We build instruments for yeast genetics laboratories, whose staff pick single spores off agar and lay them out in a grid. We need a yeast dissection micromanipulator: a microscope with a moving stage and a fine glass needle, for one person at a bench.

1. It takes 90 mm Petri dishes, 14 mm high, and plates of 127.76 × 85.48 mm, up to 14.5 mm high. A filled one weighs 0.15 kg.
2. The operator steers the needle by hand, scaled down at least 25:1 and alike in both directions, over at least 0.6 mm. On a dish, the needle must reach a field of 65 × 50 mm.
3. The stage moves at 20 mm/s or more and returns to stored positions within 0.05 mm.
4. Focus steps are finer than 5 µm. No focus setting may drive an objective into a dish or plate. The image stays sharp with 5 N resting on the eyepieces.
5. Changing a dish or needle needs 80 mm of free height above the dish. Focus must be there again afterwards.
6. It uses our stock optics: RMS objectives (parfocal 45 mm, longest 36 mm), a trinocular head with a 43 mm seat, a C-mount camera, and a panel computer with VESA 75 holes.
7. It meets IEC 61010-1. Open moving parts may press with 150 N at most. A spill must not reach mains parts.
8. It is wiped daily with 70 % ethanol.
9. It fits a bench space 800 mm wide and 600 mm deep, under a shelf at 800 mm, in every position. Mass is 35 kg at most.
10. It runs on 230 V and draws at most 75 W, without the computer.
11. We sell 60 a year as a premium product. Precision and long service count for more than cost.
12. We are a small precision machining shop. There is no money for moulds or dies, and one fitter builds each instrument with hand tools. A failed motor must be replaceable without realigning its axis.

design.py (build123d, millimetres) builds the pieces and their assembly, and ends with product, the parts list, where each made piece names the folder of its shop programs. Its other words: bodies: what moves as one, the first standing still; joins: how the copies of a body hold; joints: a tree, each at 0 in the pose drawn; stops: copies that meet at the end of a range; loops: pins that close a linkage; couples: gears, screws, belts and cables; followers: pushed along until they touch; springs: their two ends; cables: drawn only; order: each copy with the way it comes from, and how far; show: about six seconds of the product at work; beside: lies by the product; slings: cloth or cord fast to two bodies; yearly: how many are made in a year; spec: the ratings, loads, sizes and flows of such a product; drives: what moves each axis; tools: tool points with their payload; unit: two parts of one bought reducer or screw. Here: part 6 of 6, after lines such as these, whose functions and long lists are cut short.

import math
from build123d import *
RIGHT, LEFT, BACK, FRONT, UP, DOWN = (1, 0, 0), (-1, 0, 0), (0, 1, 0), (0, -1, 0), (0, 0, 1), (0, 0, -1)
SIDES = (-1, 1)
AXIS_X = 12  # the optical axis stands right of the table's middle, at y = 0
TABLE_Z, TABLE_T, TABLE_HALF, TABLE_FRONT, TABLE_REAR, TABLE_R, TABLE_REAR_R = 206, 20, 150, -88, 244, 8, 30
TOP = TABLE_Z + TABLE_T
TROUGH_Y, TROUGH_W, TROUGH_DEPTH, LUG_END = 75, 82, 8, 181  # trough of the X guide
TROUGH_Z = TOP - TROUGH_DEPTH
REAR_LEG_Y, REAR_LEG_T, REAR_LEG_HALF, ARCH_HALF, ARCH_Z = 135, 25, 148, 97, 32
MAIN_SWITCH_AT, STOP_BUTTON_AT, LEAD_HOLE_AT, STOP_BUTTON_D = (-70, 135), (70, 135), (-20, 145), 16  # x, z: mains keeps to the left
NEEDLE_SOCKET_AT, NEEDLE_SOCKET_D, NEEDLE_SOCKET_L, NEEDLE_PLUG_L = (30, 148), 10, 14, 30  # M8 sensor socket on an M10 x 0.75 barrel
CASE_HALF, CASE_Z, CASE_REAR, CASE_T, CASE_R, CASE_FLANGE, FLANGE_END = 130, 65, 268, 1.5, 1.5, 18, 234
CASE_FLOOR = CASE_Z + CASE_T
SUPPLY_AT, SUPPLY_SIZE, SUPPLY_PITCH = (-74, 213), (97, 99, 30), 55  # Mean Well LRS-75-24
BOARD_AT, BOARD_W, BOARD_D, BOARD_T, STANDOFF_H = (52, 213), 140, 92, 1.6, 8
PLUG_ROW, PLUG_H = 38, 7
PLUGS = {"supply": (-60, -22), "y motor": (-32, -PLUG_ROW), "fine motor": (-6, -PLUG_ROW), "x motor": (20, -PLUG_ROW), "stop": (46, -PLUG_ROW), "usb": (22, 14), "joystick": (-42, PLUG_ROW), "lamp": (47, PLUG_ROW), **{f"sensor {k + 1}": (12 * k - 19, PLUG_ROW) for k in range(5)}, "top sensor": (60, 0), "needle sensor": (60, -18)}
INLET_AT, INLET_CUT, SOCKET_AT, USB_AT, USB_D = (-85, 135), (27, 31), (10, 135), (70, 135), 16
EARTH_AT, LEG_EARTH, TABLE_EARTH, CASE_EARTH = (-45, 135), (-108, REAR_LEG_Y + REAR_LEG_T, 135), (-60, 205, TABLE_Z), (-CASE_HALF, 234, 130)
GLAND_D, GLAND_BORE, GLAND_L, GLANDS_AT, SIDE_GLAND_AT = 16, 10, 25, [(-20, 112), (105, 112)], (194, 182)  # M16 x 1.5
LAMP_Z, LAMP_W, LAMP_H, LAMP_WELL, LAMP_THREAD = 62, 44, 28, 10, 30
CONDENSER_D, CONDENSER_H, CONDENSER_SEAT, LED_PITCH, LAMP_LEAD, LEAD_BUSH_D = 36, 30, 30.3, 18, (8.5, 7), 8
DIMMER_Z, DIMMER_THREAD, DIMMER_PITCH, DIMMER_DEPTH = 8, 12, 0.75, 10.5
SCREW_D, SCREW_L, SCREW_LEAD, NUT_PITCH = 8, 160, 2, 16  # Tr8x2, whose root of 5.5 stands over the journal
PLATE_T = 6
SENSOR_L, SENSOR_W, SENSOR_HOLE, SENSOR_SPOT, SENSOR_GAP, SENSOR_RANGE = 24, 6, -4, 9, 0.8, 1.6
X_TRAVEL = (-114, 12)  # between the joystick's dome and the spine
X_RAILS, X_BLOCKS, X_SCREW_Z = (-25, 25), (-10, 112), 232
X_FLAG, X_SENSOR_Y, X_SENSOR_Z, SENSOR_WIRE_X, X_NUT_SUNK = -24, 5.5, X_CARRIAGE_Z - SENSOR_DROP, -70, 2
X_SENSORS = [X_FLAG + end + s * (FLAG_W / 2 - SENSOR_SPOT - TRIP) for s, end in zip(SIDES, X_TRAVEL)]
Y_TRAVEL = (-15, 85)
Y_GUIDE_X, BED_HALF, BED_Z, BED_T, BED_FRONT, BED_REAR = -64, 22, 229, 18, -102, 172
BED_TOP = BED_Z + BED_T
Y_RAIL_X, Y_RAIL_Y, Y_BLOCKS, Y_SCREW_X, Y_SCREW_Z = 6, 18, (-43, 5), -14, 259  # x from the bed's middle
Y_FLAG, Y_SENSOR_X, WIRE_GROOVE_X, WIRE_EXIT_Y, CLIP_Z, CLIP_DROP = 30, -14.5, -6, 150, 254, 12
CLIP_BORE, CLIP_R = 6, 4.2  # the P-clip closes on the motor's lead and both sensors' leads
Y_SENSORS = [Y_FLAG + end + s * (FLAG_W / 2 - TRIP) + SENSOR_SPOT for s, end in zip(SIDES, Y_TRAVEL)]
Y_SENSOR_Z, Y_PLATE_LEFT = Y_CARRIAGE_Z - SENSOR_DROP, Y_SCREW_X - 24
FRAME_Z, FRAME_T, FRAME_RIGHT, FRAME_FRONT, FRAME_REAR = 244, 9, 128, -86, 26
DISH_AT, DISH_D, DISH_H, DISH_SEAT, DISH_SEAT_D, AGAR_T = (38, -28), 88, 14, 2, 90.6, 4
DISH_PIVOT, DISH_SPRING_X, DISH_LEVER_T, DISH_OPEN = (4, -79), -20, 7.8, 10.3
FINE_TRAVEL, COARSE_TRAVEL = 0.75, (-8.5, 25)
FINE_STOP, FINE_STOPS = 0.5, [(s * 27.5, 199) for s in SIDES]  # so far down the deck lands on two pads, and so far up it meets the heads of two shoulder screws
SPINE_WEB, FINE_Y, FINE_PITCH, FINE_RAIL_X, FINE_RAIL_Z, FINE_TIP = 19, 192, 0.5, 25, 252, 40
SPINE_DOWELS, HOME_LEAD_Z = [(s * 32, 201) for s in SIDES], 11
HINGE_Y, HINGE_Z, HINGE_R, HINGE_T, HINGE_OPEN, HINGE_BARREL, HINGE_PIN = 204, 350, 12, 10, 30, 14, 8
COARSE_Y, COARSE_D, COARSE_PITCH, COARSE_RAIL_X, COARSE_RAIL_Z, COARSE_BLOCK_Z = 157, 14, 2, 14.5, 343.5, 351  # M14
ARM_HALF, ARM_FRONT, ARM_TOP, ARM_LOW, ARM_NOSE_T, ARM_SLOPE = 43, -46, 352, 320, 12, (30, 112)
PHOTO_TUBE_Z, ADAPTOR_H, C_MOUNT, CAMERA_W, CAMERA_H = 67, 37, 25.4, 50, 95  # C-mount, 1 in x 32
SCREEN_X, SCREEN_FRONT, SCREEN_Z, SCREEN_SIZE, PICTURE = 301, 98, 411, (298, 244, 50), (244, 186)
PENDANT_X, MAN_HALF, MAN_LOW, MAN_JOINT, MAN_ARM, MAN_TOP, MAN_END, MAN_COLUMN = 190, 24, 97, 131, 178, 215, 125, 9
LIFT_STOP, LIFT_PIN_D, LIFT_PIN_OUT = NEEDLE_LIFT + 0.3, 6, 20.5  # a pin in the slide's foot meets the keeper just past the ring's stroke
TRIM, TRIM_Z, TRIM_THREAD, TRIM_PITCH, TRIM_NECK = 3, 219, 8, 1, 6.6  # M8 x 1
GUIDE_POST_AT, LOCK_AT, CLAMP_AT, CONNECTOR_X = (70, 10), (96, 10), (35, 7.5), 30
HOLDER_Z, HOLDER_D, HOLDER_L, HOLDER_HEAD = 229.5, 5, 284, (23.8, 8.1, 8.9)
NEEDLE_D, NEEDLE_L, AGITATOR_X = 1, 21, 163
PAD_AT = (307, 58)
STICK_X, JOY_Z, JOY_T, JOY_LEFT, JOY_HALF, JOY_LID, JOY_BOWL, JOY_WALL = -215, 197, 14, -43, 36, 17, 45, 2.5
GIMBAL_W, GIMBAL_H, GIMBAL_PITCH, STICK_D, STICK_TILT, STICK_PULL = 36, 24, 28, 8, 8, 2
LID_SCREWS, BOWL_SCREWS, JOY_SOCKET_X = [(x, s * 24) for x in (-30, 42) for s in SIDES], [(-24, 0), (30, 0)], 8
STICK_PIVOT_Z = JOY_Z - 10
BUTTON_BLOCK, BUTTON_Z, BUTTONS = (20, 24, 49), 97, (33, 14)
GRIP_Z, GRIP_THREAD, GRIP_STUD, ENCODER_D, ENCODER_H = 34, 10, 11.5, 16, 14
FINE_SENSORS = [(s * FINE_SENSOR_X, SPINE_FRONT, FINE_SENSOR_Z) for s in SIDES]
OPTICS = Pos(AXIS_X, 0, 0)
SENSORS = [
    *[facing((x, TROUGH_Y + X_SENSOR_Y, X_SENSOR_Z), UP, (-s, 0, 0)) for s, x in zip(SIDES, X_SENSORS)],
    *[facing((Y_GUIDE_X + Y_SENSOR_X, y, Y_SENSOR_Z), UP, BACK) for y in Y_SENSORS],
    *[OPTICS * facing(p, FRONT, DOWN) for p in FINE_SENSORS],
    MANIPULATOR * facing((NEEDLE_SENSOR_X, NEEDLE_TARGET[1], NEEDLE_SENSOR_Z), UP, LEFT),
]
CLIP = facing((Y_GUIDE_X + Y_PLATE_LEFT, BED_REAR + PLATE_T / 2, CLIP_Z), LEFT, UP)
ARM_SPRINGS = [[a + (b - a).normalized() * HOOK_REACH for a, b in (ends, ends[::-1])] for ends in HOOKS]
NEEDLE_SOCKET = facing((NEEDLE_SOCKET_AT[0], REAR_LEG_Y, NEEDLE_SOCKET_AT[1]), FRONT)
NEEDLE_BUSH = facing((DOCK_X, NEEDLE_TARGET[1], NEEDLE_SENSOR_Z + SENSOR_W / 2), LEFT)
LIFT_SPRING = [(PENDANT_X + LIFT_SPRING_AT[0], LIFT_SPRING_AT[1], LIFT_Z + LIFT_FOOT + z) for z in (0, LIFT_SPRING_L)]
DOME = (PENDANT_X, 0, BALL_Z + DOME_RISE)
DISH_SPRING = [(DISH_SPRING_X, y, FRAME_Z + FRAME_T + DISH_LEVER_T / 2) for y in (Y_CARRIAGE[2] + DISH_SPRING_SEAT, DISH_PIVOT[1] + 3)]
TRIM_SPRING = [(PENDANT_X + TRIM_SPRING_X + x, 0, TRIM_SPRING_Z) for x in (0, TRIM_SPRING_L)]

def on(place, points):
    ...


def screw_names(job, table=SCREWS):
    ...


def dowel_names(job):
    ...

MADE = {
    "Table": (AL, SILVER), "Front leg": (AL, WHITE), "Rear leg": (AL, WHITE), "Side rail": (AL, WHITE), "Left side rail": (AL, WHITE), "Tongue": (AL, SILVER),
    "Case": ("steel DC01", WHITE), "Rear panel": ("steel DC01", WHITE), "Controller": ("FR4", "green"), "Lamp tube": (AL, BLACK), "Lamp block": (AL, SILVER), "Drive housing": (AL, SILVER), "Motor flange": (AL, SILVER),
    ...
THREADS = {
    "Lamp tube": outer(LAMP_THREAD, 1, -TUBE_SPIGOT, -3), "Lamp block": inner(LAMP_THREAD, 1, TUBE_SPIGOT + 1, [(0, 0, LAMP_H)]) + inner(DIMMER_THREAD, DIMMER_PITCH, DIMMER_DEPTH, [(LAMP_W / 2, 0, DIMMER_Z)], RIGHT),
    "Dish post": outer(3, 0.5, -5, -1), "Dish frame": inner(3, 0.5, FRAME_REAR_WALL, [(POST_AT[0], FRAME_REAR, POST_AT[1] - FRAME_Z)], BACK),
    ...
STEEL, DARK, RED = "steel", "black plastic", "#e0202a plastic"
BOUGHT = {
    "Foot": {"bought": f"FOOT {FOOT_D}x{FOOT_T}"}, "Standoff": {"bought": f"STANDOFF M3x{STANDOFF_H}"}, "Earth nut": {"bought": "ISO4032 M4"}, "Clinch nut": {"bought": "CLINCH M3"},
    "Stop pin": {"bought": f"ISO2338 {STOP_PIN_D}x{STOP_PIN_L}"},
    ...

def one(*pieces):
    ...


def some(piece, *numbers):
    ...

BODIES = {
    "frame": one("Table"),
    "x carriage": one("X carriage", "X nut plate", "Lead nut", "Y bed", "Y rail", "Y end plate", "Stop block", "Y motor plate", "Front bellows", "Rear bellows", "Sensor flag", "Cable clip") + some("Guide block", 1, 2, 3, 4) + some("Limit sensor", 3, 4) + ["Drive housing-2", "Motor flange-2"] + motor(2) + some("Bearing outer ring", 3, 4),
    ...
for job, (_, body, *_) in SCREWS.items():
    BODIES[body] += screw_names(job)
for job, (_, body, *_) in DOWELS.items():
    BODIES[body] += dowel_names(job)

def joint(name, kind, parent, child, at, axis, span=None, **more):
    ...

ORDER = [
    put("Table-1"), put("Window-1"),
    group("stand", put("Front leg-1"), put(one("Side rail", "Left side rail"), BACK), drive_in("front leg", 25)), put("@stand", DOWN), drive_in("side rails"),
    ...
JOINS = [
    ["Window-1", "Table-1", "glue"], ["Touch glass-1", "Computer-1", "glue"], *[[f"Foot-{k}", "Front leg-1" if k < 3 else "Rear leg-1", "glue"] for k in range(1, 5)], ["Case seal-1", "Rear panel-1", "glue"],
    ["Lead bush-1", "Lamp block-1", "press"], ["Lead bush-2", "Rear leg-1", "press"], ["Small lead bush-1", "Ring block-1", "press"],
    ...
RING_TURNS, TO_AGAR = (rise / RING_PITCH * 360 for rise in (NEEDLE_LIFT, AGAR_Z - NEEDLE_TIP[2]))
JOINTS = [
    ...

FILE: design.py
    joint("joystick", "ball", "frame", "gimbal", (STICK_X, 0, STICK_PIVOT_Z), UP, {"tilt": [-STICK_TILT, STICK_TILT], "lean": [-STICK_TILT, STICK_TILT], "turn": [-1, 1]}, holds_by=one("Gimbal base", "Gimbal pivot")),  # it keeps no setting: its spring centres it, and it only twists by its play
    joint("joystick pull", "slide", "gimbal", "stick", (STICK_X, 0, STICK_PIVOT_Z), DOWN, [0, STICK_PULL], holds_by=one("Gimbal pivot", "Gimbal shaft")),  # it keeps no setting: its spring lifts it back
    joint("focus knob", "hinge", "stick", "focus knob", (STICK_X, 0, GRIP_Z), UP, holds_by=one("Encoder", "Encoder shaft")),
]


def cable(d, finish, *points):
    """Runs through points (x, y, z) of the frame or (x, y, z, body)."""
    places = [Vector(*p[:3]) for p in points]
    ways = [(b - a).normalized() for a, b in zip(places[:1] + places, places[1:] + places[-1:])]
    return {"d": d, "finish": finish, "through": [[(*p[3:], "frame")[0], list(place), [round(c, 2) for c in way]] for p, place, way in zip(points, places, ways)]}


def plug(name, rise=16, shift=0):
    """The last two points of a lead that drops into its plug on the controller."""
    x, y, z = BOARD_AT[0] + PLUGS[name][0] + shift, BOARD_AT[1] + PLUGS[name][1], CASE_Z + STANDOFF_H + BOARD_T + PLUG_H
    return [(x, y, z + rise), (x, y, z)]


def riding(body, *points):
    return [(*p, body) for p in points]


THROUGH_GLAND = (GLAND_L + 5, GLAND_L - 5, 0, -10)


def y_loop(dx, dz):
    """Through the clip on the X carriage, round the slack loop behind the table, and through a gland into the case."""
    (x, z), clip = GLANDS_AT[0], (CLIP * Pos(-CLIP_DROP, 0, CLIP_R)).position
    held = [(clip.X + dx, clip.Y + dy, clip.Z + dz) for dy in (-7, 0, 9)] + [(clip.X - 6 + dx, 215, clip.Z + dz), (clip.X - 16 + 1.5 * dx, 255, clip.Z - 2 + dz)]
    slack = [(-140 + 2 * dx, 310, 210 + dz), (-135 + 2 * dx, 335, 130 + dz), (-80 + dx, 340, 98 + dz), (x - 12 + dx, 322, z - 2 + dz)]
    return riding("x carriage", *held) + slack + [(x + dx, CASE_REAR + y, z + dz) for y in THROUGH_GLAND]


def x_sensor_lead(k, s):
    """It hangs in a drip loop between the trough's drain and the bush in the rear leg."""
    end, y, (x, z) = X_SENSORS[k] - s * SENSOR_L / 2, TROUGH_Y + X_SENSOR_Y, LEAD_HOLE_AT
    trough = [(end, y, X_SENSOR_Z + 3), (end - s * 12, y, X_SENSOR_Z + 2), (SENSOR_WIRE_X + s * 11, y, TROUGH_Z + 3), (SENSOR_WIRE_X + s * 2, y, TROUGH_Z - 6), (SENSOR_WIRE_X + s * 2, y + 1, TABLE_Z - 10)]
    loop = [(-62 + s * 2, 82, z), (-42 + s * 2, 88, z - 24), (x - 3 + s * 1.5, 100, z - 8), *[(x + s, REAR_LEG_Y + dy, z) for dy in (-18, -9, 0, 9, 18)]]
    return cable(2, JACKET, *trough, *loop, (-10 + s * 2, 195, 138), (15 + 12 * k, 238, 118), *plug(f"sensor {k + 1}"))


def y_sensor_lead(k, s):
    x, end, low, out = Y_GUIDE_X + WIRE_GROOVE_X, Y_SENSORS[k] + SENSOR_L / 2, BED_TOP - 1.7, WIRE_EXIT_Y - s * 1.2
    well = [(Y_GUIDE_X + Y_SENSOR_X, end, Y_SENSOR_Z + 3)]
    groove = [(x - 7, end + 3.5, low - 0.6), (x - 3, end + 6.5, low), (x, end + 13, low), (x, end + 25, low), (x, WIRE_EXIT_Y - 20, low), (x, WIRE_EXIT_Y - 8, low), (x - 7, out, low)] if k == 0 else [(x - 10, end + 3.5, low - 0.2)]
    return cable(2, JACKET, *riding("x carriage", *well, *groove, (x - 15, out, low), (x - 26, out, low)), *y_loop(1.75, s), (5, 244, 118 + s * 1.4), (42 + 12 * k, 246, 116), *plug(f"sensor {k + 3}"))


def focus_sensor_lead(k, name):
    x, y, z = OPTICS.position + FINE_SENSORS[k]
    hole = TOP + HOME_LEAD_Z
    spine = [(x, y - 3, z - SENSOR_L / 2), (x, y - 4, hole + 7), (x, y + 2, hole), (x, y + 7, hole - 6), (x, y + 7, TOP - 4), (x, y + 6, 180)]
    return cable(2, JACKET, *spine, *[[(32, 192, 158), (75, 240, 122)], [(45, 190, 166), (100, 210, 132)]][k], *plug(name))


def stick_lead(d, dx, dy, *end):
    x = STICK_X + JOY_SOCKET_X
    return cable(d, JACKET, (x + 3 * dx, JOY_HALF - 8, JOY_Z + 7), (x + 3 * dx, 22.5, JOY_Z + 12), (STICK_X + 3 + dx, 14, JOY_Z + 22), (STICK_X + dx, 3 + dy, JOY_Z + 20), *riding("stick", (STICK_X + dx, dy, STICK_PIVOT_Z + 20), (STICK_X + dx, dy, STICK_PIVOT_Z + 10), *end))


# Rails: mains 100-240 V, 2 A fuse in the inlet -> main switch -> power supply; earth on its own stud in the rear panel, from there to the rear leg, and on to case, table and power supply.
#   24 V 3.2 A from the power supply -> J1, fuse F1: the seven sensors and the 5 V converter.
#   24 V motor rail, 1.5 A: from F1 through the latching stop button's NC contact (J2) -> three A4988 drivers.
#   5 V 0.5 A from the converter U1: dimmer and lamp (0.2 A, switched by Q1), and through the Schottky diode D7 the logic rail.
#   4.7 V 0.1 A logic rail: microcontroller, drivers' logic and joystick. The computer's USB may feed it too; D7 keeps that from U1, the lamp and the 24 V net.
#   The computer has its own cord and feeds the camera by USB, 5 V 0.4 A.
# Y, fine focus and X motors: drivers A2, A3, A4, plugs J3, J4, J5, four cores of 0.34 mm2 each.
#   The focus driver is set to 1 A a phase. The stage is open, so its two are set to 0.3 A and sealed: it stalls on a finger at 130 N, under the 150 N of IEC 61010-1.
# Limit sensors of X and Y: J6 to J9, inputs D8 and D12; home and top sensors of the fine focus: J10, A5 and J13, D3. Each conducts while its axis is clear, so a broken lead reads as a limit.
# Needle sensor: M8 plug on the rear leg, J14, D5. It conducts only while the needle is down; otherwise, or unplugged, the stage doesn't run to its limits, and keeps the needle inside the frame's opening.
# Lamp and dimmer: J11, D9 and A6. Joystick, its buttons and the focus encoder: 15-way D cable, J12, inputs A0 to A4, D10 and D11. Stop button's NO contact: J2, reset.
# Plugs that are alike have the same pin-out: JST XH of three ways for the sensors and of four for the motors. The stop button has five ways, the joystick nine, the lamp a PH and the supply a VH.
# The leads to the rear panel lie in loops that let it be laid down behind the case.
JACKET, GREY = "black rubber", "#9a9ca2 plastic"
INLET_Y, SWITCH_Y, TERMINAL_Y, TERMINAL_Z = CASE_REAR - 28, REAR_LEG_Y + 17, SUPPLY_AT[1] + SUPPLY_SIZE[1] / 2 - 7, CASE_FLOOR + 16
EARTH, STAR, EARTH_WIRE = (EARTH_AT[0], CASE_REAR - CASE_T - 3.7, EARTH_AT[1] + 3), Vector(LEG_EARTH) + (0, 4.5, 0), "#9ac21c plastic"
LED_Z = LAMP_Z + LAMP_H - LAMP_WELL - 2
CAMERA_TOP, SCREEN_BACK = ARM_TOP + PHOTO_TUBE_Z + ADAPTOR_H + CAMERA_H + 42, SCREEN_FRONT + SCREEN_SIZE[2]
CABLES = [
    *[lead for s, colour in zip(SIDES, ("brown plastic", "blue plastic")) for lead in (
        cable(2.4, colour, (INLET_AT[0] + s * 7, INLET_Y, INLET_AT[1]), (INLET_AT[0] + s * 7, INLET_Y - 14, INLET_AT[1] + 2), (-100 + s * 2, 200, 158), (-108 + s * 2, 222, 186), (-88 + s * 2, 246, 180), (-76 + s * 2, 215, 172), (-66 + s * 2, 182, 150), (MAIN_SWITCH_AT[0] + 2.5, SWITCH_Y + 10, MAIN_SWITCH_AT[1] + s * 1.4), (MAIN_SWITCH_AT[0] + 2.5, SWITCH_Y, MAIN_SWITCH_AT[1] + s * 1.4)),
        cable(2.4, colour, (MAIN_SWITCH_AT[0] - 2.5, SWITCH_Y, MAIN_SWITCH_AT[1] + s * 1.4), (MAIN_SWITCH_AT[0] - 3.5, SWITCH_Y + 11, MAIN_SWITCH_AT[1] + s * 1.4), (-85 + s * 2, 190, 120), (-105 + s * 5, 232, 110), (-105 + s * 5, TERMINAL_Y, TERMINAL_Z + 14), (-105 + s * 5, TERMINAL_Y, TERMINAL_Z)))],
    cable(2.4, EARTH_WIRE, (INLET_AT[0], INLET_Y, INLET_AT[1] + 9), (INLET_AT[0] + 4, INLET_Y - 10, INLET_AT[1] + 11), (-60, 230, 145), (EARTH[0], EARTH[1] - 14, EARTH[2]), EARTH),
    cable(2.4, EARTH_WIRE, (EARTH[0] + 3, EARTH[1], EARTH_AT[1]), (EARTH[0] + 4, EARTH[1] - 16, EARTH_AT[1] - 2), (-38, 205, 150), (-42, 222, 182), (-52, 250, 170), (-54, 222, 128), (-75, 200, 132), (STAR.X + 8, STAR.Y + 16, STAR.Z), tuple(STAR + (2.5, 0, 0))),
    cable(2.4, EARTH_WIRE, tuple(STAR - (0, 0, 2.5)), (STAR.X, STAR.Y + 16, STAR.Z - 6), (-100, 205, 106), (-90, 236, 106), (-90, TERMINAL_Y, TERMINAL_Z + 14), (-90, TERMINAL_Y, TERMINAL_Z)),
    cable(2.4, EARTH_WIRE, tuple(STAR - (2.5, 0, 0)), (STAR.X - 4, STAR.Y + 16, STAR.Z), (-112, 212, 132), (CASE_EARTH[0] + 16, CASE_EARTH[1] - 4, CASE_EARTH[2]), (CASE_EARTH[0] + CASE_T + 3.7, CASE_EARTH[1] - 3, CASE_EARTH[2])),
    cable(2.4, EARTH_WIRE, tuple(STAR + (0, 0, 2.5)), (STAR.X + 2, STAR.Y + 14, STAR.Z + 8), (-85, 186, 168), (TABLE_EARTH[0] - 3, TABLE_EARTH[1] - 5, TABLE_Z - 20), (TABLE_EARTH[0], TABLE_EARTH[1] - 2.5, TABLE_Z - 4.5)),
    *[cable(2.2, colour, (-55 + s * 5, TERMINAL_Y, TERMINAL_Z), (-55 + s * 5, TERMINAL_Y - 2, TERMINAL_Z + 16), (-42 + s * 3, 230, 110), (-15 + s * 2, 200, 110), *plug("supply", shift=s * 2)) for s, colour in zip(SIDES, (RED, DARK))],
    cable(4, JACKET, (STOP_BUTTON_AT[0], REAR_LEG_Y + 30, STOP_BUTTON_AT[1]), (STOP_BUTTON_AT[0] + 2, REAR_LEG_Y + 42, STOP_BUTTON_AT[1] + 2), (92, 205, 138), (104, 195, 122), *plug("stop")),
    cable(4, JACKET, (LUG_END + PLATE_T + 56, TROUGH_Y, X_SCREW_Z - 25), (LUG_END + PLATE_T + 53, TROUGH_Y + 4, X_SCREW_Z - 38), (215, 125, 185), (188, 184, 182), *[(CASE_HALF + x, *SIDE_GLAND_AT) for x in THROUGH_GLAND], (85, 192, 165), (74, 190, 125), *plug("x motor")),
    cable(4, JACKET, *riding("x carriage", (Y_GUIDE_X + Y_SCREW_X - 25, BED_REAR + PLATE_T + 56, Y_SCREW_Z), (Y_GUIDE_X + Y_SCREW_X - 38, BED_REAR + PLATE_T + 53, Y_SCREW_Z), (-130, BED_REAR + 37, 254), (-134, BED_REAR - 3, 246), (-122, BED_REAR - 19, 243)), *y_loop(-1, 0), (-10, 225, 116), (14, 188, 114), *plug("y motor")),
    cable(4, JACKET, (AXIS_X, FINE_Y + 25, TOP + SPINE_WEB - 56), (AXIS_X + 2, FINE_Y + 37, TOP + SPINE_WEB - 61), (22, 232, 165), (40, 200, 128), *plug("fine motor")),
    *[lead(k, s) for lead in (x_sensor_lead, y_sensor_lead) for k, s in enumerate(SIDES)],
    focus_sensor_lead(0, "sensor 5"), focus_sensor_lead(1, "top sensor"),
    cable(2, JACKET, *on(SENSORS[6], [(SENSOR_L / 2, 0, SENSOR_W / 2)]), *on(NEEDLE_BUSH, [(0, 0, z) for z in (-8, 0, 10, 16)]), (100, 8, 136), (80, 45, 140), (42, 66, 146), *on(NEEDLE_SOCKET, [(0, 0, NEEDLE_PLUG_L + z) for z in (16, 4)])),
    cable(2, JACKET, *on(NEEDLE_SOCKET, [(0, 0, -NEEDLE_SOCKET_L - z) for z in (0, 12)]), (50, 176, 152), (95, 182, 152), (114, 192, 128), *plug("needle sensor")),
    *[cable(1, colour, (AXIS_X + LAMP_LEAD[0] + 4.5, 4 + s, LAMP_Z + DIMMER_Z), (AXIS_X + LAMP_LEAD[0] + 0.6, LAMP_LEAD[1] + s * 0.6, LAMP_Z + DIMMER_Z + 3), (AXIS_X + LAMP_LEAD[0], LAMP_LEAD[1] + s * 0.6, LED_Z - 1), (AXIS_X + LAMP_LEAD[0] - 1.5, LAMP_LEAD[1] - 2 + s, LED_Z + 4), (AXIS_X + 5, 3 + s * 1.5, LED_Z + 1.6)) for s, colour in zip(SIDES, (RED, DARK))],
    cable(4, GREY, (AXIS_X + LAMP_LEAD[0], 4, LAMP_Z + DIMMER_Z), *[(AXIS_X + LAMP_LEAD[0], LAMP_W / 2 + y, LAMP_Z + DIMMER_Z) for y in (0, 8, 14)], (12, 58, 40), (6, 76, 5), (25, 110, 3), (47, 140, 22), (72, 225, 42), (104, 305, 60), (108, 318, 96), *[(GLANDS_AT[1][0], CASE_REAR + y, GLANDS_AT[1][1]) for y in THROUGH_GLAND], *plug("lamp", 14)),
    cable(4, JACKET, (SOCKET_AT[0], CASE_REAR - CASE_T - 9, SOCKET_AT[1]), (SOCKET_AT[0], 243, SOCKET_AT[1] + 3), (6, 215, 160), (-6, 232, 182), (-12, 248, 160), (2, 250, 118), *plug("joystick", 14)),
    cable(3.5, JACKET, (USB_AT[0], CASE_REAR - 20, USB_AT[1]), (USB_AT[0] + 2, 234, USB_AT[1] + 3), (80, 218, 160), (98, 232, 178), (112, 238, 155), (108, 227, 112), (104, 227, 86), (90, 227, 80.5), (BOARD_AT[0] + PLUGS["usb"][0], BOARD_AT[1] + PLUGS["usb"][1], 80.5)),
    cable(6, GREY, (STICK_X + JOY_SOCKET_X, JOY_HALF + 40, JOY_Z + JOY_T / 2), (STICK_X + JOY_SOCKET_X, JOY_HALF + 62, JOY_Z + 3), (-195, 190, 140), (-165, 300, 75), (-80, 365, 85), (-5, 358, 128), (SOCKET_AT[0], CASE_REAR + 58, SOCKET_AT[1]), (SOCKET_AT[0], CASE_REAR - CASE_T + 39, SOCKET_AT[1])),
    *[cable(1.2, JACKET, (STICK_X + JOY_SOCKET_X + 8 + s, JOY_HALF - 8, JOY_Z + 7), (STICK_X + JOY_SOCKET_X + 8 + s, 22.5, JOY_Z + 12), (STICK_X + 13 + s, 14, JOY_Z + 19), (STICK_X + 8 + s / 2, 6 - s, JOY_Z + 14), (STICK_X + 7.5 + s / 2, 5.5 - s, JOY_Z)) for s in SIDES],
    *[stick_lead(1, s * 0.6, 1.3, (STICK_X + s * 0.6, 1.3, BUTTON_Z), (STICK_X + s, 0, GRIP_Z + ENCODER_H)) for s in SIDES],
    *[stick_lead(0.8, s * dx, dy, (STICK_X + s * dx, dy, BUTTON_Z + z + 6), (STICK_X + s * 0.5, -2.2, BUTTON_Z + z + 0.6), (STICK_X + s * 0.5, 6 - BUTTON_BLOCK[1] / 2, BUTTON_Z + z)) for z, dx, dy in zip(BUTTONS, (0.5, 1.3), (-1.3, 0)) for s in SIDES],
    cable(5, "#55585e plastic", *riding("overarm", (AXIS_X - 5, 0, CAMERA_TOP), (AXIS_X + 2, 12, CAMERA_TOP + 12), (34, 40, 609)), (70, 75, 591), (101, 105, 560), (145, 140, 521), (180, 172, 490), (205, 166, 470), (208, SCREEN_BACK, 468)),
    cable(4, JACKET, (208, SCREEN_BACK, 400), (206, SCREEN_BACK + 18, 398), (175, 225, 376), (115, 246, 360), (96, 250, 300), (88, 278, 215), (76, 300, 165), (USB_AT[0], CASE_REAR + 20, USB_AT[1] + 2), (USB_AT[0], CASE_REAR + 4, USB_AT[1])),
    cable(5, JACKET, (222, SCREEN_BACK, 380), (220, SCREEN_BACK + 20, 378), (185, 228, 366), (122, 252, 350), (104, 258, 295), (100, 290, 200), (95, 330, 60), (90, 360, 8), (80, 400, 2.5)),
    cable(3.5, "#b8bcc4 plastic", (PAD_AT[0] - 18.5, PAD_AT[1] + 50.7, 11), (283, 128, 8), (272, 178, 2), (248, 219, 2), (212, 251, 2), (191, 284, 2), (192, 313, 2), (212, 329, 2), (238, 325, 2), (249, 308, 2), (244, 281, 2), (222, 262, 6), (195, 245, 12), (185, 190, 38), (208, 60, 116), (218, 10, 143), (PENDANT_X + CONNECTOR_X, 0, MAN_ARM - 18)),
    cable(2.5, "#b8bcc4 plastic", (PENDANT_X + CONNECTOR_X, 11, MAN_ARM - 7), (PENDANT_X + CONNECTOR_X - 1, 24, MAN_ARM - 7), (210, 33, 188), (198, 30, 218), (180, 24, 238), *riding("top plate", (AGITATOR_X + 3, 17, HOLDER_Z + 5), (AGITATOR_X + 2, 8, HOLDER_Z + 4))),
]

product = {
    "name": "Singer yeast dissection microscope",
    "yearly": 60,
    "pieces": {**{name: {"folder": name.lower().replace(" ", "_"), "material": material, "finish": finish, **({"threads": THREADS[name]} if name in THREADS else {})} for name, (material, finish) in MADE.items()}, **BOUGHT},
    "bodies": BODIES,
    "joins": JOINS,
    "joints": JOINTS,

    "stops": [
        {"joint": "stage x", "at": X_TRAVEL[0], "between": ["X nut plate-1", *screw_names("x stop")]},
        {"joint": "stage x", "at": X_TRAVEL[1], "between": ["X nut plate-1", *dowel_names("x buffer")]},
        {"joint": "stage y", "at": Y_TRAVEL[0], "between": ["Y carriage-1", *dowel_names("y stop")]},
        {"joint": "stage y", "at": Y_TRAVEL[1], "between": ["Y nut plate-1", *dowel_names("y buffer")]},
        {"joint": "fine focus", "at": -FINE_STOP, "between": one("Focus deck", "Spine")},
        {"joint": "fine focus", "at": FINE_STOP, "between": one("Focus deck", "Focus stop")},
        {"joint": "overarm hinge", "at": 0, "between": ["Rest pad-1", screw_names("rests")[0]]},
        {"joint": "overarm hinge", "at": HINGE_OPEN, "between": ["Upright-1", "Stop pin-1"]},
        {"joint": "coarse focus", "at": COARSE_TRAVEL[0], "between": one("Arm back", "Saddle")},
        {"joint": "dish clip", "at": 0, "between": one("Dish lever", "Petri dish")},
        {"joint": "dish clip", "at": DISH_OPEN, "between": one("Dish lever", "Dish frame")},
        {"joint": "needle ring", "at": 0, "between": one("Ring collar", "Ring block")},
        {"joint": "needle ring", "at": RING_TURNS, "between": one("Lift ring", "Ring block")},
        {"joint": "needle z", "at": LIFT_STOP, "between": [*dowel_names("lift stop"), "Lift keeper-1"]},
        *[{"joint": "needle trim", "at": s * TRIM, "between": one("Trim slide", "Carrier")} for s in SIDES],
        {"joint": "trim knob", "at": TRIM / TRIM_PITCH * 360, "between": one("Trim clip", "Carrier")},
    ],
    "loops": [{"between": ["pendant", "carrier"], "at": list(DOME), "axis": list(UP), "type": "ball"}],
    "followers": [
        {"joint": "needle z", "between": one("Lift slide", "Ring collar"), "toward": -1},
        {"joint": "needle trim", "between": one("Trim slide", "Trim knob"), "toward": 1},
        *[{"joint": body, "between": [f"Plunger ball-{k}", f"Detent plate-{k}"], "toward": 1} for k, body in enumerate(("left detent", "right detent"), 1)],
    ],
    "couples": [
        {"follows": "x motor", "drive": "stage x", "ratio": 360 / SCREW_LEAD, "between": ["Lead screw-1", "Lead nut-1"], "unit": True},
        {"follows": "y motor", "drive": "stage y", "ratio": 360 / SCREW_LEAD, "between": ["Lead screw-2", "Lead nut-2"], "unit": True},
        {"follows": "focus motor", "drive": "fine focus", "ratio": 360 / FINE_PITCH, "between": one("Fine screw", "Fine nut")},
        {"follows": "coarse focus", "drive": "coarse knob", "ratio": COARSE_PITCH / 360, "between": one("Coarse nut", "Coarse screw")},
    ],
    "springs": [
        {"copy": "Dish spring-1", "from": ["y carriage", DISH_SPRING[0]], "to": ["dish lever", DISH_SPRING[1]]},
        {"copy": "Trim spring-1", "from": ["carrier", TRIM_SPRING[0]], "to": ["trim slide", TRIM_SPRING[1]]},
        {"copy": "Lift spring-1", "from": ["lift slide", LIFT_SPRING[0]], "to": ["frame", LIFT_SPRING[1]]},
        *[{"copy": f"Arm spring-{k}", "from": ["focus slide", list(low)], "to": ["saddle", list(high)]} for k, (low, high) in enumerate(ARM_SPRINGS, 1)],
    ],
    "slings": [["X bellows-1", "frame", "x carriage"], ["Front bellows-1", "x carriage", "y carriage"], ["Rear bellows-1", "x carriage", "y carriage"], *[[name, "saddle", "overarm"] for name in some("Focus bellows", 1, 2)]],
    "drives": [  # 0.2 N m running and 0.4 holding, at 1 A, through screws of 35% (stage) and 12% (focus) efficiency; the controller gives the stage less, see the rails
        {"joint": "stage x", "by": ["Motor stator-1", "Motor rotor-1"], "rated": 150, "peak": 300, "speed": 25},
        {"joint": "stage y", "by": ["Motor stator-2", "Motor rotor-2"], "rated": 150, "peak": 300, "speed": 25},
        {"joint": "fine focus", "by": ["Motor stator-3", "Motor rotor-3"], "rated": 250, "peak": 500, "speed": 0.5},
    ],
    "tools": [{"on": "Dish frame-1", "at": [*DISH_AT, FRAME_Z + FRAME_T], "payload_kg": 0.15}],
    "cables": CABLES,
    "order": ORDER,
    "beside": ["Pad-1"],
    "show": [
        {"move": {"overarm hinge": 22}, "seconds": 0.8},
        {"move": {"overarm hinge": 0, "stage x": -26, "stage y": 28}, "seconds": 1},
        {"light": True, "move": {"nosepiece": 90, "coarse knob": -1020, "fine focus": 0.3, "joystick.tilt": 6}, "seconds": 0.8},
        {"move": {"stage x": 8, "joystick.tilt": 0, "fine focus": -0.2}, "seconds": 0.7},
        {"move": {"needle ring": TO_AGAR, "pendant.tilt": 3}, "seconds": 0.7},
        {"move": {"needle ring": 0, "pendant.tilt": 0}, "seconds": 0.6},
        {"move": {"stage x": -60, "stage y": 52, "joystick.lean": 6}, "seconds": 0.8},
        {"move": {"stage x": -26, "stage y": Y_TRAVEL[0], "joystick.lean": -6}, "seconds": 0.8},
        {"move": {"stage x": 0, "stage y": 0, "nosepiece": 0, "coarse knob": 0, "fine focus": 0, "joystick.lean": 0}, "seconds": 0.8},
    ],
    "spec": {"grams": 30000, "volts": 230, "watts": 75, "mates": [["VESA plate-1", "VESA 75"], ["Motor flange-1", "NEMA 17"]]},
}
